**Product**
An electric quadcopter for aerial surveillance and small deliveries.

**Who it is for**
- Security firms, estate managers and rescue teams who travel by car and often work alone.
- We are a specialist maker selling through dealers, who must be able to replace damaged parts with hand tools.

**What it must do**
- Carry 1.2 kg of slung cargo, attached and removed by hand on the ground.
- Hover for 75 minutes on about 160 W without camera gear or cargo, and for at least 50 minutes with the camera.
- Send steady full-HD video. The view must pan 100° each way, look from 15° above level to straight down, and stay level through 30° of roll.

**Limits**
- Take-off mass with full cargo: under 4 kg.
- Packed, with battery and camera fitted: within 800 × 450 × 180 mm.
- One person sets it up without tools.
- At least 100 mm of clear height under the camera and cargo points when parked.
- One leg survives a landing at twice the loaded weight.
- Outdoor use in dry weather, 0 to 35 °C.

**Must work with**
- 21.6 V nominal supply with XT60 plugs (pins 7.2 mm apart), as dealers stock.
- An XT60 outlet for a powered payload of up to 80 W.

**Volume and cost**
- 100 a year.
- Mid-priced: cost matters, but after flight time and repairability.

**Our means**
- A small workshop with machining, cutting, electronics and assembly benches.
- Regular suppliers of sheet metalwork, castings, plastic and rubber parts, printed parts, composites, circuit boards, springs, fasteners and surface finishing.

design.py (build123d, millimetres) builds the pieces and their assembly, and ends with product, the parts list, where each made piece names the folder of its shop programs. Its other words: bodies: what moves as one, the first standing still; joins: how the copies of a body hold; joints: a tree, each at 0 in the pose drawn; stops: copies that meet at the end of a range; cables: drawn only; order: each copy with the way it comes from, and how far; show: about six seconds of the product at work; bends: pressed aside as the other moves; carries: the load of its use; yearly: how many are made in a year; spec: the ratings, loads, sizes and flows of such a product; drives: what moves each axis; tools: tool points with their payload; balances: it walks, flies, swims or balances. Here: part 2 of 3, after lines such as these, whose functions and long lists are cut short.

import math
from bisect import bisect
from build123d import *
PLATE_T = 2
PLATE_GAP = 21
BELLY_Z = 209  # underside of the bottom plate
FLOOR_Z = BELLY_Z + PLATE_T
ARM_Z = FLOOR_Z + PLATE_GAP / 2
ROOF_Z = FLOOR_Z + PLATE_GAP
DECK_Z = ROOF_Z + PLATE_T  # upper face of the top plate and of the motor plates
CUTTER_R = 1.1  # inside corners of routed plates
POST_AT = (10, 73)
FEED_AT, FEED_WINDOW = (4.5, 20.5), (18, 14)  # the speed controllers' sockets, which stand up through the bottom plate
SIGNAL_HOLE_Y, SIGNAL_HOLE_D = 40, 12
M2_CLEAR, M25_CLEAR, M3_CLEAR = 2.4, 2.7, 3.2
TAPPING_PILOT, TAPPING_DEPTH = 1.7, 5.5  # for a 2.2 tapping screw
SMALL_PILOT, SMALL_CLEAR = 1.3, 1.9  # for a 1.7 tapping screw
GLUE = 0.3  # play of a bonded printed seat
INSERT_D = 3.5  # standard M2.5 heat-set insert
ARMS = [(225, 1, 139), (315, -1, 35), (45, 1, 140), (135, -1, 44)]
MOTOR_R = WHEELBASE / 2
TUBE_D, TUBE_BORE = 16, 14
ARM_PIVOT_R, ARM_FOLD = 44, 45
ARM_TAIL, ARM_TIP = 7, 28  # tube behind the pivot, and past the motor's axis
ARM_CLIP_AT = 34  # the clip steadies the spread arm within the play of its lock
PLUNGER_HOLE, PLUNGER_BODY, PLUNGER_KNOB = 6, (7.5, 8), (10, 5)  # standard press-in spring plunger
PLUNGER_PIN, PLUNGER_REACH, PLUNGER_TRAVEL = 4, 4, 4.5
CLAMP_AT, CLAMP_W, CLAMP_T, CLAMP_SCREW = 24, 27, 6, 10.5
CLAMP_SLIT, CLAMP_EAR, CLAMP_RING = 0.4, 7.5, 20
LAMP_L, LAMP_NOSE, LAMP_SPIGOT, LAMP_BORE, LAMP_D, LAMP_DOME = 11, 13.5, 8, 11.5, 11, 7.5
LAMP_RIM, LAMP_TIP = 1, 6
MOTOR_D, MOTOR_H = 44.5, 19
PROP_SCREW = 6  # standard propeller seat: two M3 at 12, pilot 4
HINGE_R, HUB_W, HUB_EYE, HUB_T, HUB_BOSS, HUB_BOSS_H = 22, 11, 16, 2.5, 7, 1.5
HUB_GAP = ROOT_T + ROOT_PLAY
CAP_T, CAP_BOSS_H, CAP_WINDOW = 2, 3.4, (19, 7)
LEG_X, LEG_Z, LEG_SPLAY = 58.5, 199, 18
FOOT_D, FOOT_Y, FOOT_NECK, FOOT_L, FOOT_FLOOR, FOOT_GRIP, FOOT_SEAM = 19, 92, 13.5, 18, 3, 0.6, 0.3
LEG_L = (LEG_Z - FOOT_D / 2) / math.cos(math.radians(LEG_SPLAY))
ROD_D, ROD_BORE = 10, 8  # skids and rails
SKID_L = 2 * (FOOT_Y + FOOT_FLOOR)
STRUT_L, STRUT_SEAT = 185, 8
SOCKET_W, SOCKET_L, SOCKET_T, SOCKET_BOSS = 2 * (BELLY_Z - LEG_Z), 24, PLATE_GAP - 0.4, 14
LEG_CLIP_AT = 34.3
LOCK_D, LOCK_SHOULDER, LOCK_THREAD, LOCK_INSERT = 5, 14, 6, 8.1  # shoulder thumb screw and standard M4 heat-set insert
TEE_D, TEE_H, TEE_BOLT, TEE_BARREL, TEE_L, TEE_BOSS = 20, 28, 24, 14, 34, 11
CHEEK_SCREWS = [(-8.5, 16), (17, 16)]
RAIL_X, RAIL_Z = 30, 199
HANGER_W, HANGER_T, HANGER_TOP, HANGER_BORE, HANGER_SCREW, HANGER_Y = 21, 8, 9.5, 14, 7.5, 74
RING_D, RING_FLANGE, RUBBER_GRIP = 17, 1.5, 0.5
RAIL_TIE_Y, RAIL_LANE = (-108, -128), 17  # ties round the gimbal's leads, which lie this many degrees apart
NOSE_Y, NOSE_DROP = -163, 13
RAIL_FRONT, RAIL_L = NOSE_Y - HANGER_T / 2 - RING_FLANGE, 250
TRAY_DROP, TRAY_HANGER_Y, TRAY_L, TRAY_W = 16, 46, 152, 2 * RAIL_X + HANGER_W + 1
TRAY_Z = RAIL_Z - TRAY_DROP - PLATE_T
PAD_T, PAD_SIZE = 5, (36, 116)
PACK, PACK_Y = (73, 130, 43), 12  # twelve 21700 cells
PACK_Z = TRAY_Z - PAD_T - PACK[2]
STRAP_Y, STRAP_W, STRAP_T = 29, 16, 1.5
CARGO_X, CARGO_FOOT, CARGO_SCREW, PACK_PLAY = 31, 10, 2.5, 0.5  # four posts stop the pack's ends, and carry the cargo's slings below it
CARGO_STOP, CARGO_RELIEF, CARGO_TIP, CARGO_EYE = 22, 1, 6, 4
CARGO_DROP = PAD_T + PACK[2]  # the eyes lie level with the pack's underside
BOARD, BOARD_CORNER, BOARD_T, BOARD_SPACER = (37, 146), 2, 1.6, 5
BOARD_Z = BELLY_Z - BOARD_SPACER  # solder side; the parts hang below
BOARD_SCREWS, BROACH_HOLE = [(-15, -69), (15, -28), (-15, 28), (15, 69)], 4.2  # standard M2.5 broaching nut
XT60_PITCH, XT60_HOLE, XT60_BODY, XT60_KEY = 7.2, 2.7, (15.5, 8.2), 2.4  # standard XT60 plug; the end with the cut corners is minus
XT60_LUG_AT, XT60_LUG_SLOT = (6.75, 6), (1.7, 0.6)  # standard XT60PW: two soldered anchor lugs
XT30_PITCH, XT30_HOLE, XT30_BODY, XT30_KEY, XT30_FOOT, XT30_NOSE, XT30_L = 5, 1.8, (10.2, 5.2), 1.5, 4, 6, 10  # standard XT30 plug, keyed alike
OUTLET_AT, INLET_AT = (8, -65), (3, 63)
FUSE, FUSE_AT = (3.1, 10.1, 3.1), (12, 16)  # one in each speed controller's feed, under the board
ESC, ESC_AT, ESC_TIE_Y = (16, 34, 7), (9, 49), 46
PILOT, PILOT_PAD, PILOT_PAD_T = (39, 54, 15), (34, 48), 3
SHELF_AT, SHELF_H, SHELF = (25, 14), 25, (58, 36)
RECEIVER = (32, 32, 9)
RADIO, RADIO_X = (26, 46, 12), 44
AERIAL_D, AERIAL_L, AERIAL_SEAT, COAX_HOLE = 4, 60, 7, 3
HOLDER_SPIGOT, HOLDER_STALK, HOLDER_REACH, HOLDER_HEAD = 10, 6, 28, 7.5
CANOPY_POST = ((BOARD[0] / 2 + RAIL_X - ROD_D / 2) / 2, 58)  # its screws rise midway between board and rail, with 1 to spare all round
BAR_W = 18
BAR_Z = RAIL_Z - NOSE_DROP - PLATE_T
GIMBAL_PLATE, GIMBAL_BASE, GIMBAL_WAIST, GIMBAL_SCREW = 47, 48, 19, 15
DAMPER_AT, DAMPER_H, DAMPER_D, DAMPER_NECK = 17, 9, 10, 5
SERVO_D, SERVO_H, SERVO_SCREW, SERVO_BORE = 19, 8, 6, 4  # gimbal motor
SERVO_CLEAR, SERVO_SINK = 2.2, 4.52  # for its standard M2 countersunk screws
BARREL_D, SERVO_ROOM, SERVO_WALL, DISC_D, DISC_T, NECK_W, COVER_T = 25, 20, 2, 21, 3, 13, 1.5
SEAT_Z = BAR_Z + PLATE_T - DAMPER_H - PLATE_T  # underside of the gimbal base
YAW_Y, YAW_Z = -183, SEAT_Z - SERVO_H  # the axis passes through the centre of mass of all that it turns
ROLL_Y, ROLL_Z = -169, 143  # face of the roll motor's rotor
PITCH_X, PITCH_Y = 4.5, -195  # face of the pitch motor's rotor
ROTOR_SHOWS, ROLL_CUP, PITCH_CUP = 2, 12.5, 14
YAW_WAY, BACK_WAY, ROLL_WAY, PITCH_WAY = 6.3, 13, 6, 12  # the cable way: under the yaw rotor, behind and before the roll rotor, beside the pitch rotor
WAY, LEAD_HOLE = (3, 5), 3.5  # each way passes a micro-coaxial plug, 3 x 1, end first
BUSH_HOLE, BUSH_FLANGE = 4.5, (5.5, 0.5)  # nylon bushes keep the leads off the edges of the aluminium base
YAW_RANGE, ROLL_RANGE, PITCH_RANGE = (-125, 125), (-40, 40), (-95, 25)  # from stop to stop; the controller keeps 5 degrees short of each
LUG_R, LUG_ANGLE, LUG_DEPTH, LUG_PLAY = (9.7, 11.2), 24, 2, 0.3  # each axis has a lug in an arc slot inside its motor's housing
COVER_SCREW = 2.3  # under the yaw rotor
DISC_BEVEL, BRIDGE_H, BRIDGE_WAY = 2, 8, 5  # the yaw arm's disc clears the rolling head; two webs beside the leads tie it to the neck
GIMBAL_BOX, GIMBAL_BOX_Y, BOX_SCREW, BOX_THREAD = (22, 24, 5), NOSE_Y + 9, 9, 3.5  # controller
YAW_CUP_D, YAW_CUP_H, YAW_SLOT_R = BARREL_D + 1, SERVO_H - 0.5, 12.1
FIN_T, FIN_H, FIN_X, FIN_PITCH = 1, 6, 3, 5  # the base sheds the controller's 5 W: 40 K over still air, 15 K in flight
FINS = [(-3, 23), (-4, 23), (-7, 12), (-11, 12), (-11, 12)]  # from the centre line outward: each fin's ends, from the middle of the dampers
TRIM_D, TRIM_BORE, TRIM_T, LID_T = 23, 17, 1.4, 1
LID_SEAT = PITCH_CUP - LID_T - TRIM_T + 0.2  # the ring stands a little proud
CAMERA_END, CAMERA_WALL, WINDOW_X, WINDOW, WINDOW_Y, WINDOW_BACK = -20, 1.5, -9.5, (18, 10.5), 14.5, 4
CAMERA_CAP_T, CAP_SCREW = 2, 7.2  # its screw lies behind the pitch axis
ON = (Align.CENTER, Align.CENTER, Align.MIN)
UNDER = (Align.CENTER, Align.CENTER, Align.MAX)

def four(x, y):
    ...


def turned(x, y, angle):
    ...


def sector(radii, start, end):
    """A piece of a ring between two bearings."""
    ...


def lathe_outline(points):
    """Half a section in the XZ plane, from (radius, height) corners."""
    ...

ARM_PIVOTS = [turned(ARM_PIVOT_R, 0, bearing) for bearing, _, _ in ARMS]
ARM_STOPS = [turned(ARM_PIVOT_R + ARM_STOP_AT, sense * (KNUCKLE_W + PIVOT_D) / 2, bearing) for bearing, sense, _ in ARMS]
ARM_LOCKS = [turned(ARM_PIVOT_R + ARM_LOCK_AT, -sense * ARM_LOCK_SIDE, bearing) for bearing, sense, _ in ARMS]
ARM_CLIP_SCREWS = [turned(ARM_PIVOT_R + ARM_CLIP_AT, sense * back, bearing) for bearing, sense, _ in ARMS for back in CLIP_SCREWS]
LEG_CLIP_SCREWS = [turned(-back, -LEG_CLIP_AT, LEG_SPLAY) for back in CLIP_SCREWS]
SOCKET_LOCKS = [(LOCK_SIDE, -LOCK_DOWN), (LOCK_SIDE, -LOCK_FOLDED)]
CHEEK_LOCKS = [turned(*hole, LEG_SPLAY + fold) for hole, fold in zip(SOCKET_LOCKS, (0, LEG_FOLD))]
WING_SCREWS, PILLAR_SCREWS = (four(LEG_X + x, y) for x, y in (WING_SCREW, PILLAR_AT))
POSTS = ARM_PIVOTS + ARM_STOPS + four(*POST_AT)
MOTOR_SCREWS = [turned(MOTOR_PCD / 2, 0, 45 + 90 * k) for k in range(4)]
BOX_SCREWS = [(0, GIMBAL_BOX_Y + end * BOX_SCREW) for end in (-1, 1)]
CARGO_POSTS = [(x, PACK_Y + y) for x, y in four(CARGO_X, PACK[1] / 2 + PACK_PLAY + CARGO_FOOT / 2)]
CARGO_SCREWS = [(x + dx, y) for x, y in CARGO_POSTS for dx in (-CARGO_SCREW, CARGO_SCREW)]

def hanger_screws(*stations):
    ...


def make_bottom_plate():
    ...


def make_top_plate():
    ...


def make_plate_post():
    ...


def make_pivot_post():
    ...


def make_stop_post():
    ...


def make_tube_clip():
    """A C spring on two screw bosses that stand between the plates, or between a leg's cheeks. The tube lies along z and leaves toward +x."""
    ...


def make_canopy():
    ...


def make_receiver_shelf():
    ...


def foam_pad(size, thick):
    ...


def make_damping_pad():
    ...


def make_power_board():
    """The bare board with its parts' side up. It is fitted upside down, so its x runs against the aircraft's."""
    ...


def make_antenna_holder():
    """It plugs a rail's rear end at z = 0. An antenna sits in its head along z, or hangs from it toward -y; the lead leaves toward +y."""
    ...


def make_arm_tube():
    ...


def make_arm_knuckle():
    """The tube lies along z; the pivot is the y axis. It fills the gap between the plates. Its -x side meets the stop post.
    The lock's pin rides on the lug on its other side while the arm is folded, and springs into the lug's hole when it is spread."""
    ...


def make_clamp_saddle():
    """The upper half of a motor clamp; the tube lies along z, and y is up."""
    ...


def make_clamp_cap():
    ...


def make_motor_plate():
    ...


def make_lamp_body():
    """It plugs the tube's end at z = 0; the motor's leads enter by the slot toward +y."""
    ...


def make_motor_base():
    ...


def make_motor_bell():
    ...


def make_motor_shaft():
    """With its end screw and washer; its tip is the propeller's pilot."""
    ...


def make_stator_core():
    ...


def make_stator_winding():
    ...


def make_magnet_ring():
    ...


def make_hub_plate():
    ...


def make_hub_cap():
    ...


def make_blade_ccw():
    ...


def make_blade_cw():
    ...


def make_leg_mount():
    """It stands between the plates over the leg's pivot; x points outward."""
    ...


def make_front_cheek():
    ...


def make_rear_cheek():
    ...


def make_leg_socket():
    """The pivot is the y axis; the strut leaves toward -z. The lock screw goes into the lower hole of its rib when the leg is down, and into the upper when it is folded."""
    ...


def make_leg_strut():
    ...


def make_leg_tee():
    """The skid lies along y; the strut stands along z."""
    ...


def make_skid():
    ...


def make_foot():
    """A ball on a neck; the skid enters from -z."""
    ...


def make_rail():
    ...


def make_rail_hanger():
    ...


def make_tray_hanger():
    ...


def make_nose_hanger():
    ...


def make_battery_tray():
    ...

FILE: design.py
def make_cargo_post():
    """It hangs under the tray at z = 0. Its -y face stops the pack; lower down it stands back, which leads the pack in and keeps the cargo's pull off it."""
    half, ring = CARGO_FOOT / 2, (CARGO_FOOT - CARGO_RELIEF) / 2
    eye, end = (half - ring, -CARGO_DROP), -CARGO_DROP - ring
    with BuildPart() as post:
        with BuildSketch(Plane.YZ):
            Polygon((half, 0), (-half, 0), (-half, -CARGO_STOP), (CARGO_RELIEF - half, -CARGO_STOP - 4), (CARGO_RELIEF - half, -CARGO_DROP), (half, -CARGO_DROP), align=None)
            with Locations(eye):
                Circle(ring)
                Circle(CARGO_EYE / 2, mode=Mode.SUBTRACT)
        extrude(amount=half, both=True)
        flank = [(half, 0), (half, -CARGO_STOP), (CARGO_TIP / 2, ring - CARGO_DROP), (CARGO_TIP / 2, end)]
        with BuildSketch(Plane.XZ):
            Polygon(*[(-x, z) for x, z in flank], *reversed(flank), align=None)
        extrude(amount=CARGO_FOOT, both=True, mode=Mode.INTERSECT)
        fillet(post.edges().filter_by(GeomType.CIRCLE).filter_by(lambda e: abs(e.radius - CARGO_EYE / 2) < 0.01), 1)
        with Locations((CARGO_SCREW, 0), (-CARGO_SCREW, 0)):
            Cylinder(TAPPING_PILOT / 2, TAPPING_DEPTH, align=UNDER, mode=Mode.SUBTRACT)
    return post.part


def make_battery_pad():
    return foam_pad(PAD_SIZE, PAD_T)


# ---------------------------------------------------------------- gimbal
def make_nose_bar():
    with BuildPart() as bar:
        with BuildSketch():
            RectangleRounded(TRAY_W, BAR_W, 3)
            SlotOverall(18, 8, mode=Mode.SUBTRACT)
        extrude(amount=PLATE_T)
        for places, d in ((hanger_screws(0), M2_CLEAR), ([(GIMBAL_SCREW, 0), (-GIMBAL_SCREW, 0)], M25_CLEAR)):
            with Locations(*places):
                Hole(d / 2)
    return bar.part


def make_gimbal_plate():
    with BuildPart() as plate:
        with BuildSketch():
            RectangleRounded(GIMBAL_PLATE, GIMBAL_PLATE, 4)
            with Locations((GIMBAL_WAIST + 5, 0), (-GIMBAL_WAIST - 5, 0)):
                RectangleRounded(10, HANGER_T + 7, 2, mode=Mode.SUBTRACT)  # room for the hangers
            with GridLocations(11.5, 10.5, 2, 4):
                RectangleRounded(8.5, 7, 1.5, mode=Mode.SUBTRACT)
        extrude(amount=PLATE_T)
        for places, d in ((four(DAMPER_AT, DAMPER_AT), DAMPER_NECK), ([(GIMBAL_SCREW, 0), (-GIMBAL_SCREW, 0)], M25_CLEAR)):
            with Locations(*places):
                Hole(d / 2)
    return plate.part


def servo_holes(wall, lead=None, way=SERVO_BORE + 1):
    """What a gimbal motor needs in a wall under z = 0: two countersunk holes on the x axis, a way for the bundle, and one for a stator's lead."""
    with BuildPart() as holes:
        Cylinder(way / 2, wall, align=UNDER)
        if lead:
            with Locations((0, SERVO_SCREW)):
                Cylinder(lead / 2, wall, align=UNDER)
        with Locations((SERVO_SCREW, 0), (-SERVO_SCREW, 0)):
            Cylinder(SERVO_CLEAR / 2, wall, align=UNDER)
            Cone(SERVO_CLEAR / 2, SERVO_SINK / 2, (SERVO_SINK - SERVO_CLEAR) / 2, align=UNDER)
    return holes.part


def stop_lug(bearing):
    return sector(LUG_R, bearing - LUG_ANGLE / 2, bearing + LUG_ANGLE / 2)


def stop_slot(bearing, travel, radii=(LUG_R[0] - LUG_PLAY, LUG_R[1] + LUG_PLAY)):
    """The lug at that bearing meets the slot's ends at the ends of its travel."""
    return sector(radii, bearing + min(travel) - LUG_ANGLE / 2, bearing + max(travel) + LUG_ANGLE / 2)


def make_gimbal_base():
    """The damped plate, which is the controller's heat sink, with the yaw motor's housing and the fins below it; the yaw axis is z."""
    middle = NOSE_Y - YAW_Y
    with BuildPart() as base:
        with BuildSketch() as outline:
            with Locations((0, middle)):
                RectangleRounded(GIMBAL_BASE, GIMBAL_BASE, 6)
            Circle(YAW_CUP_D / 2)
            fillet(outline.vertices().filter_by(lambda v: abs(math.hypot(v.X, v.Y) - YAW_CUP_D / 2) < 0.01 and v.Y < -1), 2.5)
        extrude(amount=PLATE_T)
        Cylinder(YAW_CUP_D / 2, YAW_CUP_H, align=UNDER)
        with BuildSketch():
            for k, (start, end) in enumerate(FINS):
                with Locations(*[(side * (FIN_X + k * FIN_PITCH), middle + (start + end) / 2) for side in (-1, 1)]):
                    SlotOverall(end - start, FIN_T, rotation=90)
        extrude(amount=-FIN_H)
        Cylinder(SERVO_ROOM / 2, YAW_CUP_H, align=UNDER, mode=Mode.SUBTRACT)
        with BuildSketch(Plane.XY.offset(-YAW_CUP_H)) as slot:
            add(stop_slot(90, YAW_RANGE, (SERVO_ROOM / 4, YAW_SLOT_R)))
            fillet(slot.vertices().filter_by(lambda v: v.Y < -SERVO_ROOM / 4), CUTTER_R)
        extrude(amount=LUG_DEPTH + LUG_PLAY, mode=Mode.SUBTRACT)
        with Locations((0, 0, PLATE_T)):
            add(servo_holes(PLATE_T, lead=BUSH_HOLE, way=BUSH_HOLE), mode=Mode.SUBTRACT)
        for places, d in (([(x, middle + y) for x, y in four(DAMPER_AT, DAMPER_AT)], DAMPER_NECK), ([(x, y - YAW_Y) for x, y in BOX_SCREWS], M2_CLEAR)):
            with Locations(*places):
                Hole(d / 2)
    return base.part


def yaw_arm_outline():
    """The roll motor's housing and the neck above it, seen along the roll axis."""
    drop = YAW_Z - ROLL_Z
    with BuildSketch() as outline:
        Circle(BARREL_D / 2)
        Polygon((-DISC_D / 2, 5), (DISC_D / 2, 5), (NECK_W / 2, drop - 6), (NECK_W / 2, drop), (-NECK_W / 2, drop), (-NECK_W / 2, drop - 6), align=None)
    return outline.sketch


def make_yaw_arm():
    """The origin is the middle of the yaw rotor's face."""
    drop, reach, r = YAW_Z - ROLL_Z, ROLL_Y - YAW_Y + ROTOR_SHOWS, DISC_D / 2
    mouth = Plane((0, reach, -drop), x_dir=(-1, 0, 0), z_dir=(0, 1, 0))
    floor = SERVO_H - ROTOR_SHOWS + SERVO_WALL
    with BuildPart() as arm:
        revolve(lathe_outline([(0, 0), (0, -DISC_T), (r - DISC_BEVEL, -DISC_T), (r, DISC_BEVEL - DISC_T), (r, 0)]), Axis.Z)
        with BuildSketch(Plane.YZ):
            Polygon((0, 0), (0, -DISC_T), (DISC_T, -DISC_T), (r, -BRIDGE_H), (reach, -BRIDGE_H), (reach, 0), align=None)
        extrude(amount=NECK_W / 2, both=True)
        with Locations((0, 0, -DISC_T)):
            Box(BRIDGE_WAY, 2 * reach, BRIDGE_H, align=UNDER, mode=Mode.SUBTRACT)
        extrude(mouth * yaw_arm_outline(), ROLL_CUP)
        extrude(stop_lug(90), 0.5 + LUG_DEPTH)
        extrude(mouth * stop_slot(-90, ROLL_RANGE), LUG_DEPTH + LUG_PLAY, mode=Mode.SUBTRACT)
        with Locations(mouth):
            Cylinder(SERVO_ROOM / 2, SERVO_H - ROTOR_SHOWS, align=ON, mode=Mode.SUBTRACT)
            with Locations((0, drop - YAW_WAY, 0)):
                Cylinder(SERVO_BORE / 2, ROLL_CUP, align=ON, mode=Mode.SUBTRACT)  # cable way
        with Locations(mouth.offset(floor)):
            Cylinder(SERVO_ROOM / 2, ROLL_CUP, align=ON, mode=Mode.SUBTRACT)
            Box(4, drop - 2 * COVER_SCREW, ROLL_CUP, align=(Align.CENTER, Align.MIN, Align.MIN), mode=Mode.SUBTRACT)
            add(servo_holes(SERVO_WALL, lead=LEAD_HOLE), mode=Mode.SUBTRACT)
            with Locations((0, drop - COVER_SCREW, 0)):
                Cylinder(SMALL_PILOT / 2, ROLL_CUP, align=ON, mode=Mode.SUBTRACT)  # pilot for the cover's screw
        with Locations(Pos(0, 0, -DISC_T) * Rot(180, 0, 0)):
            add(servo_holes(DISC_T), mode=Mode.SUBTRACT)
    return arm.part


def make_roll_cover():
    with BuildPart() as cover:
        extrude(yaw_arm_outline(), COVER_T)
        with BuildSketch():
            Circle(SERVO_ROOM / 2 - 0.15)
            Circle(SERVO_ROOM / 2 - 1.35, mode=Mode.SUBTRACT)
            Rectangle(5, SERVO_ROOM, align=(Align.CENTER, Align.MIN), mode=Mode.SUBTRACT)
        extrude(amount=-1.2)
        with Locations((0, YAW_Z - ROLL_Z - COVER_SCREW)):
            Hole(SMALL_CLEAR / 2)
    return cover.part


def make_roll_arm():
    """The origin is the middle of the roll rotor's face; the arm bends round to the pitch motor's housing."""
    near = PITCH_X + ROTOR_SHOWS
    far, reach = near + PITCH_CUP, ROLL_Y - PITCH_Y
    mouth = Plane((near, -reach, 0), x_dir=(0, 1, 0), z_dir=(1, 0, 0))
    floor = SERVO_H - ROTOR_SHOWS + SERVO_WALL
    with BuildPart() as arm:
        with Locations(Plane.XZ):
            Cylinder(DISC_D / 2, DISC_T, align=ON)
        extrude(Plane.XZ.offset(DISC_T) * stop_lug(-90), -DISC_T - ROTOR_SHOWS - LUG_DEPTH)
        with BuildSketch() as band:
            Polygon((near, 0), (near, -8), (near + 4, -12), (near + 4, 6 - reach), (far - 1, 6 - reach), (far - 1, -7), (far - 8, 0), align=None)
            fillet(band.vertices().filter_by(lambda v: v.X > far - 9 and v.Y > -8), 6)
        extrude(amount=NECK_W / 2, both=True)
        with Locations(mouth):
            Cylinder(BARREL_D / 2, PITCH_CUP, align=ON)
            Cylinder(SERVO_ROOM / 2, SERVO_H - ROTOR_SHOWS, align=ON, mode=Mode.SUBTRACT)
        extrude(mouth * stop_slot(-90, [-angle for angle in PITCH_RANGE]), LUG_DEPTH + LUG_PLAY, mode=Mode.SUBTRACT)
        with Locations(mouth.offset(floor)):
            Cylinder(SERVO_ROOM / 2, PITCH_CUP, align=ON, mode=Mode.SUBTRACT)
            add(servo_holes(SERVO_WALL, lead=LEAD_HOLE), mode=Mode.SUBTRACT)
        with Locations(mouth.offset(LID_SEAT)):
            Cylinder(TRIM_D / 2, PITCH_CUP, align=ON, mode=Mode.SUBTRACT)
        with BuildSketch():  # cable way
            with BuildLine():
                FilletPolyline((near - 1, -ROLL_WAY), (PITCH_X + PITCH_WAY, -ROLL_WAY), (PITCH_X + PITCH_WAY, SERVO_SCREW - reach), radius=7)
                offset(amount=WAY[0] / 2)
            make_face()
        extrude(amount=WAY[1] / 2, both=True, mode=Mode.SUBTRACT)
        with BuildSketch(mouth.offset(LID_SEAT)):  # the way opens through the lid's seat, and the lid closes it
            Circle(TRIM_D / 2)
            Rectangle(TRIM_D, WAY[1], align=(Align.MIN, Align.CENTER), mode=Mode.INTERSECT)
        extrude(amount=-WAY[0] / 2, mode=Mode.SUBTRACT)
        with Locations(Plane((0, -DISC_T, 0), x_dir=(0, 0, 1), z_dir=(0, -1, 0))):
            add(servo_holes(DISC_T), mode=Mode.SUBTRACT)
    return arm.part


def make_pitch_lid():
    with BuildPart() as lid:
        Cylinder(TRIM_D / 2 - 0.15, LID_T, align=ON)
        Cylinder(TRIM_BORE / 2 - 0.15, LID_T + TRIM_T - 0.4, align=ON)
    return lid.part


def make_pitch_ring():
    r = (TRIM_D - GLUE) / 2
    with BuildPart() as ring:
        revolve(lathe_outline([(TRIM_BORE / 2, 0), (r, 0), (r, TRIM_T - 0.3), (r - 0.3, TRIM_T), (TRIM_BORE / 2, TRIM_T)]), Axis.Z)
    return ring.part


def make_camera_shell():
    """The pitch axis is x; the window looks toward -y."""
    rim, room = PITCH_X + ROTOR_SHOWS - 0.5, BARREL_D / 2 - CAMERA_WALL
    with BuildPart() as shell:
        with Locations(Plane.YZ.offset(CAMERA_END)):
            Cylinder(BARREL_D / 2, rim - CAMERA_END, align=ON)
        with BuildSketch(Plane.XZ):
            with Locations((WINDOW_X, 0)):
                SlotOverall(WINDOW[0] + 2.6, WINDOW[1] + 2.6)
        extrude(amount=WINDOW_Y)
        with Locations(Plane.YZ.offset(PITCH_X)):
            Cylinder(SERVO_ROOM / 2, SERVO_H, align=ON, mode=Mode.SUBTRACT)
        extrude(Plane.YZ.offset(PITCH_X) * stop_lug(-90), ROTOR_SHOWS + LUG_DEPTH)
        with Locations(Plane((PITCH_X - SERVO_WALL, 0, 0), x_dir=(0, 0, 1), z_dir=(-1, 0, 0))):
            Cylinder(room, 2 * BARREL_D, align=ON, mode=Mode.SUBTRACT)
            add(servo_holes(SERVO_WALL), mode=Mode.SUBTRACT)
        with BuildSketch(Plane.XZ):
            with Locations((WINDOW_X, 0)):
                SlotOverall(*WINDOW)
        extrude(amount=WINDOW_Y, mode=Mode.SUBTRACT)
        with Locations((WINDOW_X, WINDOW_BACK, 0)):  # the camera stops on this rib
            Box(WINDOW[0], room + 0.5 - WINDOW_BACK, 1.5, align=(Align.CENTER, Align.MIN, Align.CENTER))
        with Locations(Plane.YZ.offset(CAMERA_END)), Locations((CAP_SCREW, 0)):  # boss for the cap's screw
            Cylinder(2.1, 8, align=ON)
            Cylinder(SMALL_PILOT / 2, 6, align=ON, mode=Mode.SUBTRACT)
    return shell.part


def make_camera_cap():
    spigot = BARREL_D / 2 - CAMERA_WALL - GLUE / 2
    with BuildPart() as cap:
        Cylinder(BARREL_D / 2, CAMERA_CAP_T, align=ON)
        fillet(cap.edges().group_by(Axis.Z)[-1], COVER_T)
        with BuildSketch():
            Circle(spigot)
            Circle(spigot - 1.2, mode=Mode.SUBTRACT)
        extrude(amount=-1.2)
        with Locations((CAP_SCREW, 0)):
            Hole(SMALL_CLEAR / 2)
    return cap.part


# ---------------------------------------------------------------- bought pieces
def screw(d, length, head, key=0.0, socket=0.0):
    """A screw from its head's outline, which runs outward from the shank's top to the axis."""
    with BuildPart() as piece:
        revolve(lathe_outline([(0, -length), (0.38 * d, -length), (d / 2, 0.12 * d - length)] + head), Axis.Z)
        if key:
            with BuildSketch(Plane.XY.offset(head[-1][1])):
                RegularPolygon(key / 2, 6, major_radius=False)
            extrude(amount=-socket, mode=Mode.SUBTRACT)
    return piece.part


def make_button_screw(d, length):
    across, high, key = {2.5: (4.7, 1.4, 1.5), 3: (5.7, 1.65, 2)}[d]
    return screw(d, length, [(d / 2, 0), (across / 2, 0), (across / 2, 0.15 * high), (0.455 * across, 0.4 * high), (0.21 * across, high), (0, high)], key, 0.6 * high)


def make_cap_screw(d, length):
    across, key = {2: (3.8, 1.5), 2.5: (4.5, 2), 3: (5.5, 2.5)}[d]
    return screw(d, length, [(d / 2, 0), (across / 2, 0), (across / 2, 0.9 * d), (0.46 * across, d), (0, d)], key, 0.55 * d)


def make_countersunk_screw(length):
    return screw(2, length, [(1, -1.24), (2.24, 0), (0, 0)], 1.3, 0.8)


def make_tapping_screw(d, length):
    with BuildPart() as piece:
        revolve(lathe_outline([(0, -length), (0.1 * d, -length), (d / 2, 0.8 * d - length), (d / 2, 0), (0.95 * d, 0), (0.95 * d, 0.45 * d), (0.64 * d, 0.83 * d), (0, 0.83 * d)]), Axis.Z)
        with Locations((0, 0, 0.83 * d)), PolarLocations(0, 2, 0, 180):
            Box(d, 0.22 * d, 0.4 * d, align=UNDER, mode=Mode.SUBTRACT)
    return piece.part


def make_thumb_screw():
    """M4; the shoulder ends at z = 0."""
    r, head = (LOCK_D - 0.04) / 2, LOCK_SHOULDER
    with BuildPart() as piece:
        add(screw(4, LOCK_THREAD, [(2, 0), (r, 0), (r, head), (4, head), (4, head + 3), (6, head + 3), (6, head + 7), (0, head + 7)]))
        with Locations((0, 0, head + 5)), PolarLocations(6, 24):
            Box(0.6, 0.6, 4, rotation=(0, 0, 45), mode=Mode.SUBTRACT)  # knurl
    return piece.part


def make_plunger_body():
    """Its shoulder lies on the laminate at z = 0, and its knurled shank cuts into it. The spring and the pin's collar lie inside."""
    shank, bore, (across, high) = (PLUNGER_HOLE + 0.09) / 2, PLUNGER_PIN / 2 + 0.03, PLUNGER_BODY
    with BuildPart() as body:
        revolve(lathe_outline([(bore, -1.8), (shank - 0.3, -1.8), (shank, -1.5), (shank, 0), (across / 2, 0), (across / 2, high), (bore, high)]), Axis.Z)
        with PolarLocations(shank, 20):
            Box(0.35, 0.35, 1.8, rotation=(0, 0, 45), align=UNDER, mode=Mode.SUBTRACT)
    return body.part


def make_plunger_pin():
    """Sprung home: its hollow knob bears on the body."""
    (across, high), seat, skirt = PLUNGER_KNOB, PLUNGER_BODY[1], PLUNGER_BODY[0] / 2 + 0.2
    rim = seat - high / 2
    with BuildPart() as pin:
        add(screw(PLUNGER_PIN, PLATE_T + PLUNGER_REACH, [(PLUNGER_PIN / 2, seat), (skirt, seat), (skirt, rim), (across / 2, rim), (across / 2, rim + high - 0.5), (across / 2 - 0.5, rim + high), (0, rim + high)]))
        with Locations((0, 0, seat)), PolarLocations(across / 2, 20):
            Box(0.6, 0.6, high, rotation=(0, 0, 45), mode=Mode.SUBTRACT)  # knurl
    return pin.part


def make_sleeve(d, bore, length, start=0.0):
    with BuildPart() as sleeve:
        revolve(lathe_outline([(bore / 2, start), (d / 2, start), (d / 2, start + length), (bore / 2, start + length)]), Axis.Z)
    return sleeve.part


def make_lock_nut():
    """M2.5, with a nylon insert."""
    with BuildPart() as nut:
        with BuildSketch():
            RegularPolygon(2.5, 6, major_radius=False)
        extrude(amount=2)
        Cylinder(2.2, 3.5, align=ON)
        Hole(2.5 / 2)
    return nut.part


def make_board_spacer():
    """M2.5; its stud points up from z = 0."""
    with BuildPart() as spacer:
        with BuildSketch():
            RegularPolygon(4.5 / 2, 6, major_radius=False)
        extrude(amount=-BOARD_SPACER)
        Cylinder(2.5 / 2, 4, align=ON)
        with Locations((0, 0, -BOARD_SPACER)):
            Cylinder(2.5 / 2, 4.2, align=ON, mode=Mode.SUBTRACT)
    return spacer.part


def make_broaching_nut():
    """M2.5; its shank goes down into the laminate, and the screw draws it onto its shoulder."""
    shank = (BROACH_HOLE + 0.09) / 2  # the knurl is 4.7 across and cuts its own grooves; drawn without its tips
    with BuildPart() as nut:
        revolve(lathe_outline([(1.25, -1.5), (shank, -1.5), (shank, 0), (2.78, 0), (2.78, 1.5), (1.25, 1.5)]), Axis.Z)
        with PolarLocations(shank, 16):
            Box(0.35, 0.35, 1.5, rotation=(0, 0, 45), align=UNDER, mode=Mode.SUBTRACT)
    return nut.part


def make_tube_bush():
    """It lines the tube's end at z = 0."""
    grip = (TUBE_BORE + RUBBER_GRIP) / 2
    with BuildPart() as bush:
        revolve(lathe_outline([(5, -5), (grip - 0.6, -5), (grip, -4), (grip, 0), (TUBE_D / 2, 0), (TUBE_D / 2, 0.7), (TUBE_D / 2 - 0.5, 1.2), (5.8, 1.2), (5, 0.4)]), Axis.Z)
    return bush.part


def make_rail_tie():
    """Closed round a rail along z and the leads on its +x side."""
    def round_both(grow):
        with BuildSketch() as outline:
            Circle(ROD_D / 2 + grow)
            with Locations((ROD_D / 2 - 0.5, 0)):
                Circle(3 + grow)
            make_hull()
        return outline.sketch
    with BuildPart() as loop:
        extrude(round_both(1), 1.25, both=True)
        with Locations((0, ROD_D / 2 + 1.5)):
            Box(4, 3, 4)
        extrude(round_both(0), 2, both=True, mode=Mode.SUBTRACT)
    return loop.part


def make_grommet(hole, bore, across, flange, panel):
    """The panel lies evenly about z = 0."""
    half = [(hole / 2, panel / 2), (across / 2, panel / 2), (across / 2, panel / 2 + 0.6 * flange), (across / 2 - 0.4 * flange, panel / 2 + flange), (bore / 2, panel / 2 + flange)]
    with BuildPart() as grommet:
        revolve(lathe_outline([(x, -z) for x, z in reversed(half)] + half), Axis.Z)
    return grommet.part


def make_lead_bush():
    """Its flange lies on the plate at z = 0."""
    bore, shank, (across, high) = LEAD_HOLE / 2, (BUSH_HOLE + 0.1) / 2, BUSH_FLANGE
    with BuildPart() as bush:
        revolve(lathe_outline([(bore, -PLATE_T), (shank, -PLATE_T), (shank, 0), (across / 2, 0), (across / 2, high), (bore + 0.3, high), (bore, high - 0.3)]), Axis.Z)
    return bush.part


def make_rail_plug():
    with BuildPart() as plug:
        with BuildSketch() as head:
            RegularPolygon(ROD_D / 2, 6, major_radius=False)
            fillet(head.vertices(), 2)
        extrude(amount=2)
        Cylinder((ROD_BORE + RUBBER_GRIP) / 2, 8, align=UNDER)
    return plug.part


def make_damper():
    """A hollow silicone ball between two plates, about z = 0."""
    neck, seat = DAMPER_NECK / 2, DAMPER_H / 2
    with BuildPart() as damper:
        add(make_grommet(DAMPER_NECK, 3, 7.5, 1.2, DAMPER_H + 2 * PLATE_T))
        with BuildSketch(Plane.XZ):
            with BuildLine():
                Polyline((neck + 0.9, seat), (neck - 0.5, seat), (neck - 0.5, -seat), (neck + 0.9, -seat))
                ThreePointArc((neck + 0.9, -seat), (DAMPER_D / 2, 0), (neck + 0.9, seat))
            make_face()
        revolve(axis=Axis.Z)
    return damper.part


def make_lamp():
    """A tapered lens with a round tip, on a rim that stands out of the lamp body."""
    r, rim = LAMP_D / 2, 2 + LAMP_RIM
    with BuildPart() as lamp:
        revolve(lathe_outline([(0, 0), (r, 0), (r, rim), (r - 0.5, rim), (LAMP_TIP / 2, LAMP_DOME + 2), (0, LAMP_DOME + 2)]), Axis.Z)
        fillet(lamp.edges().group_by(Axis.Z)[-1], LAMP_TIP / 2)
    return lamp.part


def make_case(size, corner, plugs=()):
    """A cased unit on z = 0, with its keyed plugs: (x, y, z, width along x, width along y)."""
    with BuildPart() as case:
        with BuildSketch():
            RectangleRounded(*size[:2], corner)
        extrude(amount=size[2])
        chamfer(case.edges().group_by(Axis.Z)[-1], corner / 3)
        for x, y, z, along_x, along_y in plugs:
            with Locations((x, y, z)):
                Box(along_x, along_y, 4)
    return case.part


def make_flight_controller():
    x, y, z = PILOT[0] / 2, PILOT[1] / 2, PILOT[2] / 2
    return make_case(PILOT, 4, [(0, -y, z, 8, 4), (0, y, z, 8, 4), (-11, -y, z, 9, 4), (-10, y, z, 9, 4), (x, 0, z, 4, 8)])


def make_radio():
    x, y, z = RADIO[0] / 2, RADIO[1] / 2, RADIO[2] / 2
    return make_case(RADIO, 2, [(-x, 0, z, 4, 8), (-7, -y, z, 7, 4), (-6, y, z, 3, 4), (2, y, z, 3, 4)])


def make_antenna():
    with BuildPart() as antenna:
        Cylinder(AERIAL_D / 2, AERIAL_L, align=ON)
        fillet(antenna.edges().group_by(Axis.Z)[-1], 1.5)
    return antenna.part


def make_gimbal_controller():
    """Its chips are padded to the case's floor, which is screwed to the base on thermal paste."""
    x, y, z = (size / 2 for size in GIMBAL_BOX)
    with BuildPart() as controller:
        add(make_case(GIMBAL_BOX, 2, [(0, -y, z, 5, 3), (-5.5, -y, z, 5, 3), (5.5, -y, z, 5, 3), (-x, -1.5, z, 3, 7)]))
        with Locations((0, BOX_SCREW), (0, -BOX_SCREW)):
            Cylinder(1, BOX_THREAD + 0.5, align=ON, mode=Mode.SUBTRACT)  # M2
    return controller.part


def make_battery():
    with BuildPart() as pack:
        Box(*PACK, align=ON)
        fillet(pack.edges().filter_by(Axis.X), 10)
        fillet(pack.faces().filter_by(Axis.X).edges(), 3)
    return pack.part


def make_loop(width, high, corner, band, thick, buckle):
    """A strap closed round a section that is centred on z = 0, with its buckle on the +x side."""
    with BuildPart() as loop:
        with BuildSketch(Plane.XZ) as section:
            Rectangle(width + 2 * thick, high + 2 * thick)
            fillet(section.vertices().group_by(Axis.Y)[0], corner + thick)
            fillet(section.vertices().group_by(Axis.Y)[-1], thick)
        extrude(amount=band / 2, both=True)
        with BuildSketch(Plane.XZ) as room:
            Rectangle(width, high)
            if corner:
                fillet(room.vertices().group_by(Axis.Y)[0], corner)
        extrude(amount=band, both=True, mode=Mode.SUBTRACT)
        with Locations((width / 2 + thick, 0, high / 2 - buckle[2] / 2 - thick)):
            Box(*buckle)
    return loop.part


def xt_outline(body, key, shrink=0.0):
    """Across an XT plug. The two cut corners, toward +x, key it and mark minus."""
    with BuildSketch() as outline:
        Rectangle(body[0] - 2 * shrink, body[1] - 2 * shrink)
        chamfer(outline.vertices().group_by(Axis.X)[-1], key - 0.6 * shrink)
    return outline.sketch


def xt60(length, female, pins):
    """Its body ends at y = length, with a socket nose beyond it or a shroud within it; pins and lugs go down into a board at z = 0. Minus lies toward +x on a female, toward -x on a male."""
    face = Plane((0, length, XT60_BODY[1] / 2), x_dir=(1 if female else -1, 0, 0), z_dir=(0, 1, 0))
    poles = [(side * XT60_PITCH / 2, 0) for side in (-1, 1)]
    with BuildPart() as plug:
        extrude(face * xt_outline(XT60_BODY, XT60_KEY), -length - 2)
        if female:
            extrude(face * xt_outline(XT60_BODY, XT60_KEY, 1), 7)
            with Locations(face), Locations(*poles):
                Cylinder(1.75, 7, align=ON, mode=Mode.SUBTRACT)
        else:
            extrude(face * xt_outline(XT60_BODY, XT60_KEY, 0.95), -7.2, mode=Mode.SUBTRACT)
            with Locations(face.offset(-7.2)), Locations(*poles):
                Cylinder(1.75, 6.5, align=ON)
        if pins:
            with Locations(*poles):
                Cylinder(XT60_HOLE / 2 - 0.05, BOARD_T + 1, align=UNDER)
            with Locations(*[(side * XT60_LUG_AT[0], XT60_LUG_AT[1], XT60_KEY) for side in (-1, 1)]):
                Box(0.4, 1.2, XT60_KEY + BOARD_T + 1, align=UNDER)
    return plug.part


def make_battery_plug():
    return xt60(8, True, False)


def make_feed_socket():
    """An upright female XT30 on a board at z = 0."""
    poles = [(side * XT30_PITCH / 2, 0) for side in (-1, 1)]
    with BuildPart() as socket:
        extrude(xt_outline(XT30_BODY, XT30_KEY), XT30_FOOT)
        extrude(xt_outline(XT30_BODY, XT30_KEY, 0.7), XT30_FOOT + XT30_NOSE)
        with Locations(*poles):
            Cylinder(XT30_HOLE / 2 - 0.05, BOARD_T + 1, align=UNDER)
            with Locations((0, 0, XT30_FOOT)):
                Cylinder(1, XT30_NOSE, align=ON, mode=Mode.SUBTRACT)
    return socket.part


def make_feed_plug():
    """A male XT30 with its mouth at z = 0."""
    with BuildPart() as plug:
        extrude(xt_outline(XT30_BODY, XT30_KEY), XT30_L)
        extrude(xt_outline(XT30_BODY, XT30_KEY, 0.65), XT30_NOSE + 0.2, mode=Mode.SUBTRACT)
        with Locations(*[(side * XT30_PITCH / 2, 0, 0.7) for side in (-1, 1)]):
            Cylinder(1, XT30_NOSE, align=ON)
    return plug.part


def make_gimbal_stator():
    """The mounting face is z = 0; two bearings and the angle sensor lie inside."""
    with BuildPart() as stator:
        revolve(lathe_outline([(3.05, 0), (SERVO_D / 2, 0), (SERVO_D / 2, 2.6), (7.7, 2.6), (7.7, 5.2), (3.05, 5.2)]), Axis.Z)
        with Locations((SERVO_SCREW, 0), (-SERVO_SCREW, 0)):
            Cylinder(1, 2.6, align=ON, mode=Mode.SUBTRACT)
    return stator.part

def make_gimbal_rotor():
    with BuildPart() as rotor:
        revolve(lathe_outline([(SERVO_BORE / 2, 0.4), (3, 0.4), (3, 5.3), (8, 5.3), (8, 2.9), (SERVO_D / 2, 2.9), (SERVO_D / 2, SERVO_H), (SERVO_BORE / 2, SERVO_H)]), Axis.Z)
        with Locations((SERVO_SCREW, 0, SERVO_H), (-SERVO_SCREW, 0, SERVO_H)):
            Cylinder(1, 2.6, align=UNDER, mode=Mode.SUBTRACT)
    return rotor.part


def make_camera():
    """It looks along +z from z = 0."""
    with BuildPart() as camera:
        with BuildSketch():
            SlotOverall(WINDOW[0] - GLUE, WINDOW[1] - GLUE)
        extrude(amount=0.3 - WINDOW_Y - WINDOW_BACK)
        with Locations((4, 0)):
            Cylinder(3.8, 2, align=UNDER, mode=Mode.SUBTRACT)
        with Locations((-4.2, 0)):
            Box(5.5, 4.5, 1, align=UNDER, mode=Mode.SUBTRACT)
    return camera.part


def make_camera_lens():
    with BuildPart() as lens:
        with Locations((4, 0, -2)):
            Cylinder(2.8, 1.8, align=ON)
        fillet(lens.edges().group_by(Axis.Z)[-1], 1.2)
    return lens.part


def make_camera_lamp():
    with BuildPart() as lamp:
        with Locations((-4.2, 0)):
            Box(5.5, 4.5, 1, align=UNDER)
    return lamp.part


# ---------------------------------------------------------------- places
X, Y, Z = Vector(1, 0, 0), Vector(0, 1, 0), Vector(0, 0, 1)
SIDES = (1, -1)
HUB_Z = DECK_Z + MOTOR_H
BLADE_Z = HUB_Z + HUB_T + HUB_GAP / 2
CHEEK_Y = PLATE_GAP / 2 + PLATE_T  # outer face of a cheek
PITCH_AT = Vector(PITCH_X, PITCH_Y, ROLL_Z)
INLET_MOUTH = 16.4


def at(point, up=Z, across=None):
    return Plane(point, x_dir=across, z_dir=up).location


def over(places, z, up=Z):
    return [at((x, y, z), up, X) for x, y in places]


def on_arm(k, r, side=0.0, z=0.0):
    """A point r along arm k, side across it and z over its axis."""
    return Vector(*turned(r, side, ARMS[k][0]), ARM_Z + z)


def outward(k):
    return Vector(*turned(1, 0, ARMS[k][0]), 0)


def along_arm(k, r):
    """z along the tube, y up."""
    return at(on_arm(k, r), outward(k), Z.cross(outward(k)))


def motor(k, z=0.0):
    return at(on_arm(k, MOTOR_R, 0, DECK_Z - ARM_Z + z), Z, outward(k))


def rotor(k, z=0.0):
    return Pos(on_arm(k, MOTOR_R, 0, DECK_Z - ARM_Z + z)) * Rot(0, 0, ARMS[k][2])


def hinges(k, z):
    return [rotor(k, z - DECK_Z) * Rot(0, 0, half) * Pos(HINGE_R, 0, 0) for half in (0, 180)]


def leg(side, down=0.0):
    """z up along the strut, x outward."""
    return Rot(0, 0, 90 - 90 * side) * Pos(LEG_X, 0, LEG_Z) * Rot(0, -LEG_SPLAY, 0) * Pos(0, 0, -down)


def on_cheek(side, point, end, y=CHEEK_Y):
    return at((side * (LEG_X + point[0]), end * y, LEG_Z + point[1]), end * Y, X)


def cheek_place(side, end):
    return at((side * LEG_X, end * (CHEEK_Y - PLATE_T / 2) + side * PLATE_T / 2, LEG_Z), -side * Y, side * X)


def on_rails(*stations, foot=-1):
    """Hangers with their feet down, or up."""
    return [at((side * RAIL_X, y, RAIL_Z), -Y, -foot * X) for y in stations for side in (-1, 1)]


def servo_screws(place, z, way):
    return [place * Pos(x, 0, z) * Rot(90 - 90 * way, 0, 0) for x in (-SERVO_SCREW, SERVO_SCREW)]


FRONT, REAR, DARK, RED, ALL = (0, 1), (2, 3), (0, 2), (1, 3), range(4)
CLAMPS = [[along_arm(k, MOTOR_R + d) for d in (-CLAMP_AT, CLAMP_AT)] for k in ALL]
SERVOS = [at((0, YAW_Y, SEAT_Z), -Z, X), at((0, ROLL_Y + SERVO_H, ROLL_Z), -Y, X), at(PITCH_AT + X * SERVO_H, -X, Y)]
ROTORS = [SERVOS[0], SERVOS[1] * Rot(0, 0, 90), SERVOS[2] * Rot(0, 0, 90)]
ROLL_BACK = at((0, ROLL_Y + ROTOR_SHOWS + ROLL_CUP, ROLL_Z), Y, -X)
PITCH_SEAT = at(PITCH_AT + X * (ROTOR_SHOWS + LID_SEAT), X, Y)
CAMERA = at((WINDOW_X, PITCH_Y - WINDOW_Y + 0.3, ROLL_Z), -Y, X)
CAMERA_SIDE = at((CAMERA_END, PITCH_Y, ROLL_Z), -X, Y)
UNDER_BOARD = lambda point: Pos(*point, BOARD_Z - BOARD_T) * Rot(0, 180, 0)
ESC_PLACES = [(math.copysign(ESC_AT[0], x), math.copysign(ESC_AT[1], y)) for x, y in ARM_PIVOTS]
FEEDS = [at((math.copysign(FEED_AT[0], x), math.copysign(FEED_AT[1], y), BOARD_Z), Z, -math.copysign(1, y) * Y) for x, y in ARM_PIVOTS]  # minus toward the middle
HOLDERS = [at((side * RAIL_X, RAIL_FRONT + RAIL_L, RAIL_Z), Y, -X) for side in (-1, 1)]
AERIALS = [HOLDERS[0] * Pos(0, 0, HOLDER_REACH + HOLDER_HEAD / 2), HOLDERS[1] * Pos(0, -HOLDER_HEAD / 2, HOLDER_REACH) * Rot(90, 0, 0)]  # one points aft and one hangs down
LOCK_PLACES = [[on_cheek(side, turned(*hole, LEG_SPLAY), -1, SOCKET_T / 2) for hole in SOCKET_LOCKS] for side in SIDES]  # mouths of the inserts
LOCK_SEATS = [on_cheek(side, CHEEK_LOCKS[0], 1, CHEEK_Y - LOCK_SHOULDER) for side in SIDES]

if __name__ == "__main__":
    pivot_post, stop_post, clip, saddle, clamp_cap = make_pivot_post(), make_stop_post(), make_tube_clip(), make_clamp_saddle(), make_clamp_cap()
    plate_post, arm_tube, knuckle, motor_plate = make_plate_post(), make_arm_tube(), make_arm_knuckle(), make_motor_plate()
    base, bell, shaft, core, winding, magnets = make_motor_base(), make_motor_bell(), make_motor_shaft(), make_stator_core(), make_stator_winding(), make_magnet_ring()
    hub_plate, hub_cap, blade_ccw, blade_cw, lamp_body, lamp = make_hub_plate(), make_hub_cap(), make_blade_ccw(), make_blade_cw(), make_lamp_body(), make_lamp()
    leg_mount, front_cheek, rear_cheek, socket, strut = make_leg_mount(), make_front_cheek(), make_rear_cheek(), make_leg_socket(), make_leg_strut()
    tee, skid, foot, rail, rail_plug = make_leg_tee(), make_skid(), make_foot(), make_rail(), make_rail_plug()
    rail_hanger, tray_hanger, nose_hanger = make_rail_hanger(), make_tray_hanger(), make_nose_hanger()
    rail_ring = make_grommet(HANGER_BORE, ROD_D - RUBBER_GRIP, RING_D, RING_FLANGE, HANGER_T)
    tube_bush, rail_tie, lock_insert = make_tube_bush(), make_rail_tie(), make_sleeve(LOCK_D, 4, LOCK_INSERT, -LOCK_INSERT)
    signal_grommet, feed_socket, feed_plug = make_grommet(SIGNAL_HOLE_D, 8, 16, 2, PLATE_T), make_feed_socket(), make_feed_plug()
    holder, antenna = make_antenna_holder(), make_antenna()
    m3x6, m3x8 = (make_button_screw(3, length) for length in (6, 8))
    m25x5, m25x6, m25x8, m25x12, m25x30 = (make_button_screw(2.5, length) for length in (5, 6, 8, 12, 30))
    tapping, motor_screw, mount_screw, m2x4, m2x5 = make_tapping_screw(2.2, 6.5), make_cap_screw(3, 6), make_cap_screw(3, 8), make_countersunk_screw(4), make_countersunk_screw(5)
    thumb_screw, nut, broaching_nut, insert = make_thumb_screw(), make_lock_nut(), make_broaching_nut(), make_sleeve(INSERT_D, 2.5, 4, -4)
    plunger_body, plunger_pin, lead_bush = make_plunger_body(), make_plunger_pin(), make_lead_bush()
    cargo_post, canopy_screw, controller_screw, blade_screw = make_cargo_post(), make_cap_screw(2.5, 6), make_cap_screw(2, 5), make_cap_screw(3, 10)
    board_spacer, shelf_spacer, feed_fuse = make_board_spacer(), make_sleeve(6, 3, SHELF_H), make_case(FUSE, 0.3)
    esc, damper, gimbal_stator, gimbal_rotor = make_case(ESC, 2), make_damper(), make_gimbal_stator(), make_gimbal_rotor()
    strap_h, tie_h = PACK[2] + PAD_T + PLATE_T, ESC[2] + PLATE_T
    strap = make_loop(PACK[0], strap_h, 3, STRAP_W, STRAP_T, (1.5, STRAP_W + 4, 8))
    tie = make_loop(2 * ESC_AT[0] + ESC[0], tie_h, 0, 2.5, 1, (2, 4, 4))

    assembly = Compound(children=[
        Pos(0, 0, BELLY_Z) * make_bottom_plate(),  # Bottom plate-1
        Pos(0, 0, ROOF_Z) * make_top_plate(),  # Top plate-1
        *[place * plate_post for place in over(four(*POST_AT), FLOOR_Z)],  # Plate post
        *[place * pivot_post for place in over(ARM_PIVOTS, FLOOR_Z) + [on_cheek(side, (0, 0), 1, -PLATE_GAP / 2) for side in SIDES]],  # Pivot post
        *[place * stop_post for place in over(ARM_STOPS, FLOOR_Z)],  # Stop post
        *[place * m3x8 for place in over(POSTS, BELLY_Z, -Z) + over(POSTS, DECK_Z)],  # Post screw
        *[place * m3x8 for place in over(PILLAR_SCREWS, DECK_Z)],  # Pillar screw
        Pos(0, 0, DECK_Z) * make_canopy(),  # Canopy-1
        *[place * insert for place in over(four(*CANOPY_POST), DECK_Z, -Z)],  # Canopy insert
        *[place * canopy_screw for place in over(four(*CANOPY_POST), ROOF_Z, -Z)],  # Canopy screw

        *[along_arm(k, ARM_PIVOT_R - ARM_TAIL) * arm_tube for k in ALL],  # Arm tube
        *[along_arm(k, ARM_PIVOT_R) * Rot(0, 0, 90 + 90 * ARMS[k][1]) * knuckle for k in ALL],  # Arm knuckle
        *[place * plunger_body for place in over(ARM_LOCKS, BELLY_Z, -Z)],  # Arm lock body
        *[place * plunger_pin for place in over(ARM_LOCKS, BELLY_Z, -Z)],  # Arm lock pin
        *[along_arm(k, ARM_PIVOT_R + ARM_CLIP_AT) * Rot(0, 0, 90 + 90 * ARMS[k][1]) * clip for k in ALL],  # Arm clip
        *[place * tapping for place in over(ARM_CLIP_SCREWS, BELLY_Z, -Z) + over(ARM_CLIP_SCREWS, DECK_Z)],  # Arm clip screw
        *[place * saddle for k in FRONT for place in CLAMPS[k]],  # Front clamp saddle
        *[place * saddle for k in REAR for place in CLAMPS[k]],  # Rear clamp saddle
        *[place * clamp_cap for k in FRONT for place in CLAMPS[k]],  # Front clamp cap
        *[place * clamp_cap for k in REAR for place in CLAMPS[k]],  # Rear clamp cap
        *[motor(k, ARM_Z - CLAMP_EAR - DECK_Z) * Pos(x, y) * Rot(180, 0, 0) * m25x12 for k in ALL for x, y in four(CLAMP_AT, CLAMP_SCREW)],  # Clamp screw
        *[motor(k, -PLATE_T) * motor_plate for k in ALL],  # Motor plate
        *[motor(k) * Pos(x, y) * m25x6 for k in ALL for x, y in four(CLAMP_AT, CLAMP_SCREW)],  # Motor plate screw
        *[along_arm(k, MOTOR_R + ARM_TIP) * lamp_body for k in FRONT],  # Lamp body
        *[along_arm(k, MOTOR_R + ARM_TIP + LAMP_L - 2) * lamp for k in FRONT],  # Lamp
        *[along_arm(k, MOTOR_R + ARM_TIP) * tube_bush for k in REAR],  # Tube bush

        *[motor(k) * base for k in ALL],  # Motor base
        *[motor(k, -PLATE_T) * Pos(x, y) * Rot(180, 0, 0) * motor_screw for k in ALL for x, y in MOTOR_SCREWS],  # Motor screw
        *[motor(k) * core for k in ALL],  # Stator core
        *[motor(k) * winding for k in ALL],  # Stator winding
        *[rotor(k) * shaft for k in ALL],  # Motor shaft
        *[rotor(k) * bell for k in ALL],  # Motor bell
        *[rotor(k) * magnets for k in ALL],  # Magnet ring

        *[rotor(k, MOTOR_H) * hub_plate for k in DARK],  # Dark hub plate
        *[rotor(k, MOTOR_H) * hub_plate for k in RED],  # Red hub plate
        *[rotor(k, MOTOR_H + HUB_T + HUB_GAP) * hub_cap for k in DARK],  # Dark hub cap
        *[rotor(k, MOTOR_H + HUB_T + HUB_GAP) * hub_cap for k in RED],  # Red hub cap
        *[rotor(k, MOTOR_H + HUB_T) * Pos(x, 0) * m3x6 for k in ALL for x in (-PROP_SCREW, PROP_SCREW)],  # Hub screw
        *[place * blade_ccw for k in DARK for place in hinges(k, BLADE_Z)],  # Blade CCW
        *[place * blade_cw for k in RED for place in hinges(k, BLADE_Z)],  # Blade CW
        *[place * blade_screw for k in ALL for place in hinges(k, HUB_Z + HUB_T + HUB_GAP + CAP_BOSS_H)],  # Blade screw

        *[at((side * LEG_X, 0, FLOOR_Z), Z, side * X) * leg_mount for side in SIDES],  # Leg mount
        *[place * mount_screw for place in over(WING_SCREWS, BELLY_Z, -Z)],  # Leg mount screw
        *[cheek_place(side, -1) * front_cheek for side in SIDES],  # Front cheek
        *[cheek_place(side, 1) * rear_cheek for side in SIDES],  # Rear cheek
        *[on_cheek(side, point, end) * m25x6 for side in SIDES for end in (-1, 1) for point in CHEEK_SCREWS],  # Cheek screw
        *[on_cheek(side, point, end) * tapping for side in SIDES for end in (-1, 1) for point in LEG_CLIP_SCREWS],  # Leg clip screw
        *[on_cheek(side, (0, 0), end) * m3x8 for side in SIDES for end in (-1, 1)],  # Leg pivot screw
        *[leg(side, LEG_CLIP_AT) * clip for side in SIDES],  # Leg clip
        *[place * lock_insert for places in LOCK_PLACES for place in places],  # Leg lock insert
        *[place * thumb_screw for place in LOCK_SEATS],  # Leg lock screw
        *[leg(side) * socket for side in SIDES],  # Leg socket
        *[leg(side, LEG_L - STRUT_SEAT) * strut for side in SIDES],  # Leg strut
        *[leg(side, LEG_L) * tee for side in SIDES],  # Leg tee
        *[at(leg(side, LEG_L - TEE_BOLT).position - Y * TEE_BOSS, -Y, X) * m25x30 for side in SIDES],  # Tee bolt
        *[at(leg(side, LEG_L - TEE_BOLT).position + Y * TEE_BOSS, Y, X) * nut for side in SIDES],  # Tee nut
        *[at(leg(side, LEG_L).position - Y * SKID_L / 2, Y, X) * skid for side in SIDES],  # Skid
        *[at(leg(side, LEG_L).position + Y * end * FOOT_Y, end * Y, X) * foot for side in SIDES for end in (-1, 1)],  # Foot

        *[at((side * RAIL_X, RAIL_FRONT, RAIL_Z), Y, X) * rail for side in (-1, 1)],  # Rail
        *[at((side * RAIL_X, RAIL_FRONT, RAIL_Z), -Y, X) * rail_plug for side in (-1, 1)],  # Rail plug
        *[place * holder for place in HOLDERS],  # Antenna holder
        *[place * antenna for place in AERIALS],  # Antenna
        *[at((-RAIL_X, y, RAIL_Z), Y, X) * Rot(0, 0, 90 - RAIL_LANE) * rail_tie for y in RAIL_TIE_Y],  # Rail tie
        *[place * rail_hanger for place in on_rails(-HANGER_Y, HANGER_Y, foot=1)],  # Rail hanger
        *[place * tray_hanger for place in on_rails(-TRAY_HANGER_Y, TRAY_HANGER_Y)],  # Tray hanger
        *[place * nose_hanger for place in on_rails(NOSE_Y)],  # Nose hanger
        *[place * rail_ring for place in on_rails(-HANGER_Y, HANGER_Y, -TRAY_HANGER_Y, TRAY_HANGER_Y, NOSE_Y)],  # Rail ring
        *[place * tapping for place in over(hanger_screws(-HANGER_Y, HANGER_Y), FLOOR_Z)],  # Rail hanger screw
        *[place * tapping for place in over(hanger_screws(-TRAY_HANGER_Y, TRAY_HANGER_Y), TRAY_Z, -Z)],  # Tray screw
        *[place * tapping for place in over(hanger_screws(NOSE_Y), BAR_Z, -Z)],  # Nose bar screw
        Pos(0, 0, TRAY_Z) * make_battery_tray(),  # Battery tray-1
        *[at((x, y, TRAY_Z), Z, math.copysign(1, y) * X) * cargo_post for x, y in CARGO_POSTS],  # Cargo post
        *[place * tapping for place in over(CARGO_SCREWS, TRAY_Z + PLATE_T)],  # Cargo post screw
        Pos(0, PACK_Y / 2, TRAY_Z - PAD_T) * make_battery_pad(),  # Battery pad-1
        Pos(0, PACK_Y, PACK_Z) * make_battery(),  # Battery-1
        *[Pos(0, y, PACK_Z + strap_h / 2) * strap for y in (-STRAP_Y, STRAP_Y)],  # Battery strap

        Pos(0, 0, BOARD_Z) * Rot(0, 180, 0) * make_power_board(),  # Power board-1
        *[place * board_spacer for place in over(BOARD_SCREWS, BELLY_Z)],  # Board spacer
        *[place * m25x5 for place in over(BOARD_SCREWS, BOARD_Z - BOARD_T, -Z)],  # Board screw
        *[place * broaching_nut for place in over(BOARD_SCREWS, FLOOR_Z)],  # Board nut
        UNDER_BOARD(OUTLET_AT) * Rot(0, 0, 180) * xt60(8, True, True),  # Payload outlet-1
        UNDER_BOARD(INLET_AT) * xt60(INLET_MOUTH, False, True),  # Battery inlet-1
        UNDER_BOARD(INLET_AT) * Pos(0, INLET_MOUTH + 8, 0) * Rot(0, 0, 180) * make_battery_plug(),  # Battery plug-1
        *[place * feed_socket for place in FEEDS],  # Feed socket
        *[UNDER_BOARD(point) * feed_fuse for point in four(*FUSE_AT)],  # Feed fuse
        *[place * Pos(0, 0, XT30_FOOT) * feed_plug for place in FEEDS],  # Feed plug
        *[place * esc for place in over(ESC_PLACES, FLOOR_Z)],  # Speed controller
        *[Pos(0, y, BELLY_Z + tie_h / 2) * tie for y in (-ESC_TIE_Y, ESC_TIE_Y)],  # Cable tie
        *[Pos(0, y, ROOF_Z + PLATE_T / 2) * signal_grommet for y in (-SIGNAL_HOLE_Y, SIGNAL_HOLE_Y)],  # Signal grommet
        Pos(0, 0, DECK_Z) * make_damping_pad(),  # Damping pad-1
        Pos(0, 0, DECK_Z + PILOT_PAD_T) * make_flight_controller(),  # Flight controller-1
        Pos(RADIO_X, 0, DECK_Z) * make_radio(),  # Radio-1
        *[place * shelf_spacer for place in over(four(*SHELF_AT), DECK_Z)],  # Shelf spacer
        *[place * m3x6 for place in over(four(*SHELF_AT), ROOF_Z, -Z) + over(four(*SHELF_AT), DECK_Z + SHELF_H + PLATE_T)],  # Shelf screw
        Pos(0, 0, DECK_Z + SHELF_H) * make_receiver_shelf(),  # Receiver shelf-1
        Pos(0, 0, DECK_Z + SHELF_H + PLATE_T) * make_case(RECEIVER, 5, [(-11, -RECEIVER[1] / 2, 4, 7, 3)]),  # Satellite receiver-1

        Pos(0, NOSE_Y, BAR_Z) * make_nose_bar(),  # Nose bar-1
        Pos(0, NOSE_Y, BAR_Z + PLATE_T) * make_gimbal_plate(),  # Gimbal plate-1
        *[Pos(x, NOSE_Y, BAR_Z + 2 * PLATE_T) * m25x8 for x in (-GIMBAL_SCREW, GIMBAL_SCREW)],  # Gimbal plate screw
        *[at((x, NOSE_Y, BAR_Z), -Z, Y) * nut for x in (-GIMBAL_SCREW, GIMBAL_SCREW)],  # Gimbal plate nut
        *[Pos(x, NOSE_Y + y, SEAT_Z + PLATE_T + DAMPER_H / 2) * damper for x, y in four(DAMPER_AT, DAMPER_AT)],  # Damper
        Pos(0, YAW_Y, SEAT_Z) * make_gimbal_base(),  # Gimbal base-1
        *[Pos(0, YAW_Y + y, SEAT_Z + PLATE_T) * lead_bush for y in (0, SERVO_SCREW)],  # Lead bush
        Pos(0, GIMBAL_BOX_Y, SEAT_Z + PLATE_T) * make_gimbal_controller(),  # Gimbal controller-1
        *[place * controller_screw for place in over(BOX_SCREWS, SEAT_Z, -Z)],  # Controller screw
        *[place * gimbal_stator for place in SERVOS],  # Gimbal stator
        *[place * gimbal_rotor for place in ROTORS],  # Gimbal rotor
        *[hole * m2x4 for place in SERVOS for hole in servo_screws(place, -SERVO_WALL, -1)],  # Gimbal stator screw
        *[hole * m2x5 for place in ROTORS[:2] for hole in servo_screws(place, SERVO_H + DISC_T, 1)],  # Gimbal arm screw
        *[hole * m2x4 for hole in servo_screws(ROTORS[2], SERVO_H + SERVO_WALL, 1)],  # Camera screw
        Pos(0, YAW_Y, YAW_Z) * make_yaw_arm(),  # Yaw arm-1
        ROLL_BACK * make_roll_cover(),  # Roll cover-1
        ROLL_BACK * Pos(0, YAW_Z - ROLL_Z - COVER_SCREW, COVER_T) * make_tapping_screw(1.7, 5),  # Cover screw-1
        Pos(0, ROLL_Y, ROLL_Z) * make_roll_arm(),  # Roll arm-1
        PITCH_SEAT * make_pitch_lid(),  # Pitch lid-1
        PITCH_SEAT * Pos(0, 0, LID_T) * make_pitch_ring(),  # Pitch ring-1
        Pos(0, PITCH_Y, ROLL_Z) * make_camera_shell(),  # Camera shell-1
        CAMERA_SIDE * make_camera_cap(),  # Camera cap-1
        CAMERA_SIDE * Pos(CAP_SCREW, 0, CAMERA_CAP_T) * make_tapping_screw(1.7, 6.5),  # Cap screw-1
        CAMERA * make_camera(),  # Camera-1
        CAMERA * make_camera_lens(),  # Camera lens-1
        CAMERA * make_camera_lamp(),  # Camera lamp-1
    ])


# ---------------------------------------------------------------- the product
def of(name, k=0, count=1):
    """The k-th run of count copies of a piece."""
    return [f"{name}-{k * count + i + 1}" for i in range(count)]


def one(name, k=0):
    return f"{name}-{k + 1}"


def clamps(k, half):
    return of(f"{'Front' if k in FRONT else 'Rear'} clamp {half}", k % 2, 2)


def hub(k, half):
    return one(f"{'Dark' if k in DARK else 'Red'} hub {half}", k // 2)


def blades(k):
    return of("Blade CCW" if k in DARK else "Blade CW", k // 2, 2)


def made(folder, material, finish, **more):
    return {"folder": folder, "material": material, "finish": finish, **more}


def bought(name, material, finish, grams, **more):
    return {"bought": name, "material": material, "finish": finish, "grams": grams, **more}


def standard(name, finish="blackened steel"):
    return {"bought": name, "finish": finish}


def thread(male, d, start, end):
    return {"male": male, "d": d, "pitch": {2: 0.4, 2.5: 0.45, 3: 0.5, 4: 0.7}[d], "from": start, "to": end}


def put(copies, way=None, travel=30, **more):
    step = {"put": [copies] if isinstance(copies, str) else copies, **more}
    return step if way is None else {**step, "from": list(way), "travel": travel}


CARBON = "phenolic laminate"
ALLOY, NYLON = "aluminium 6061-T6", "PA12"
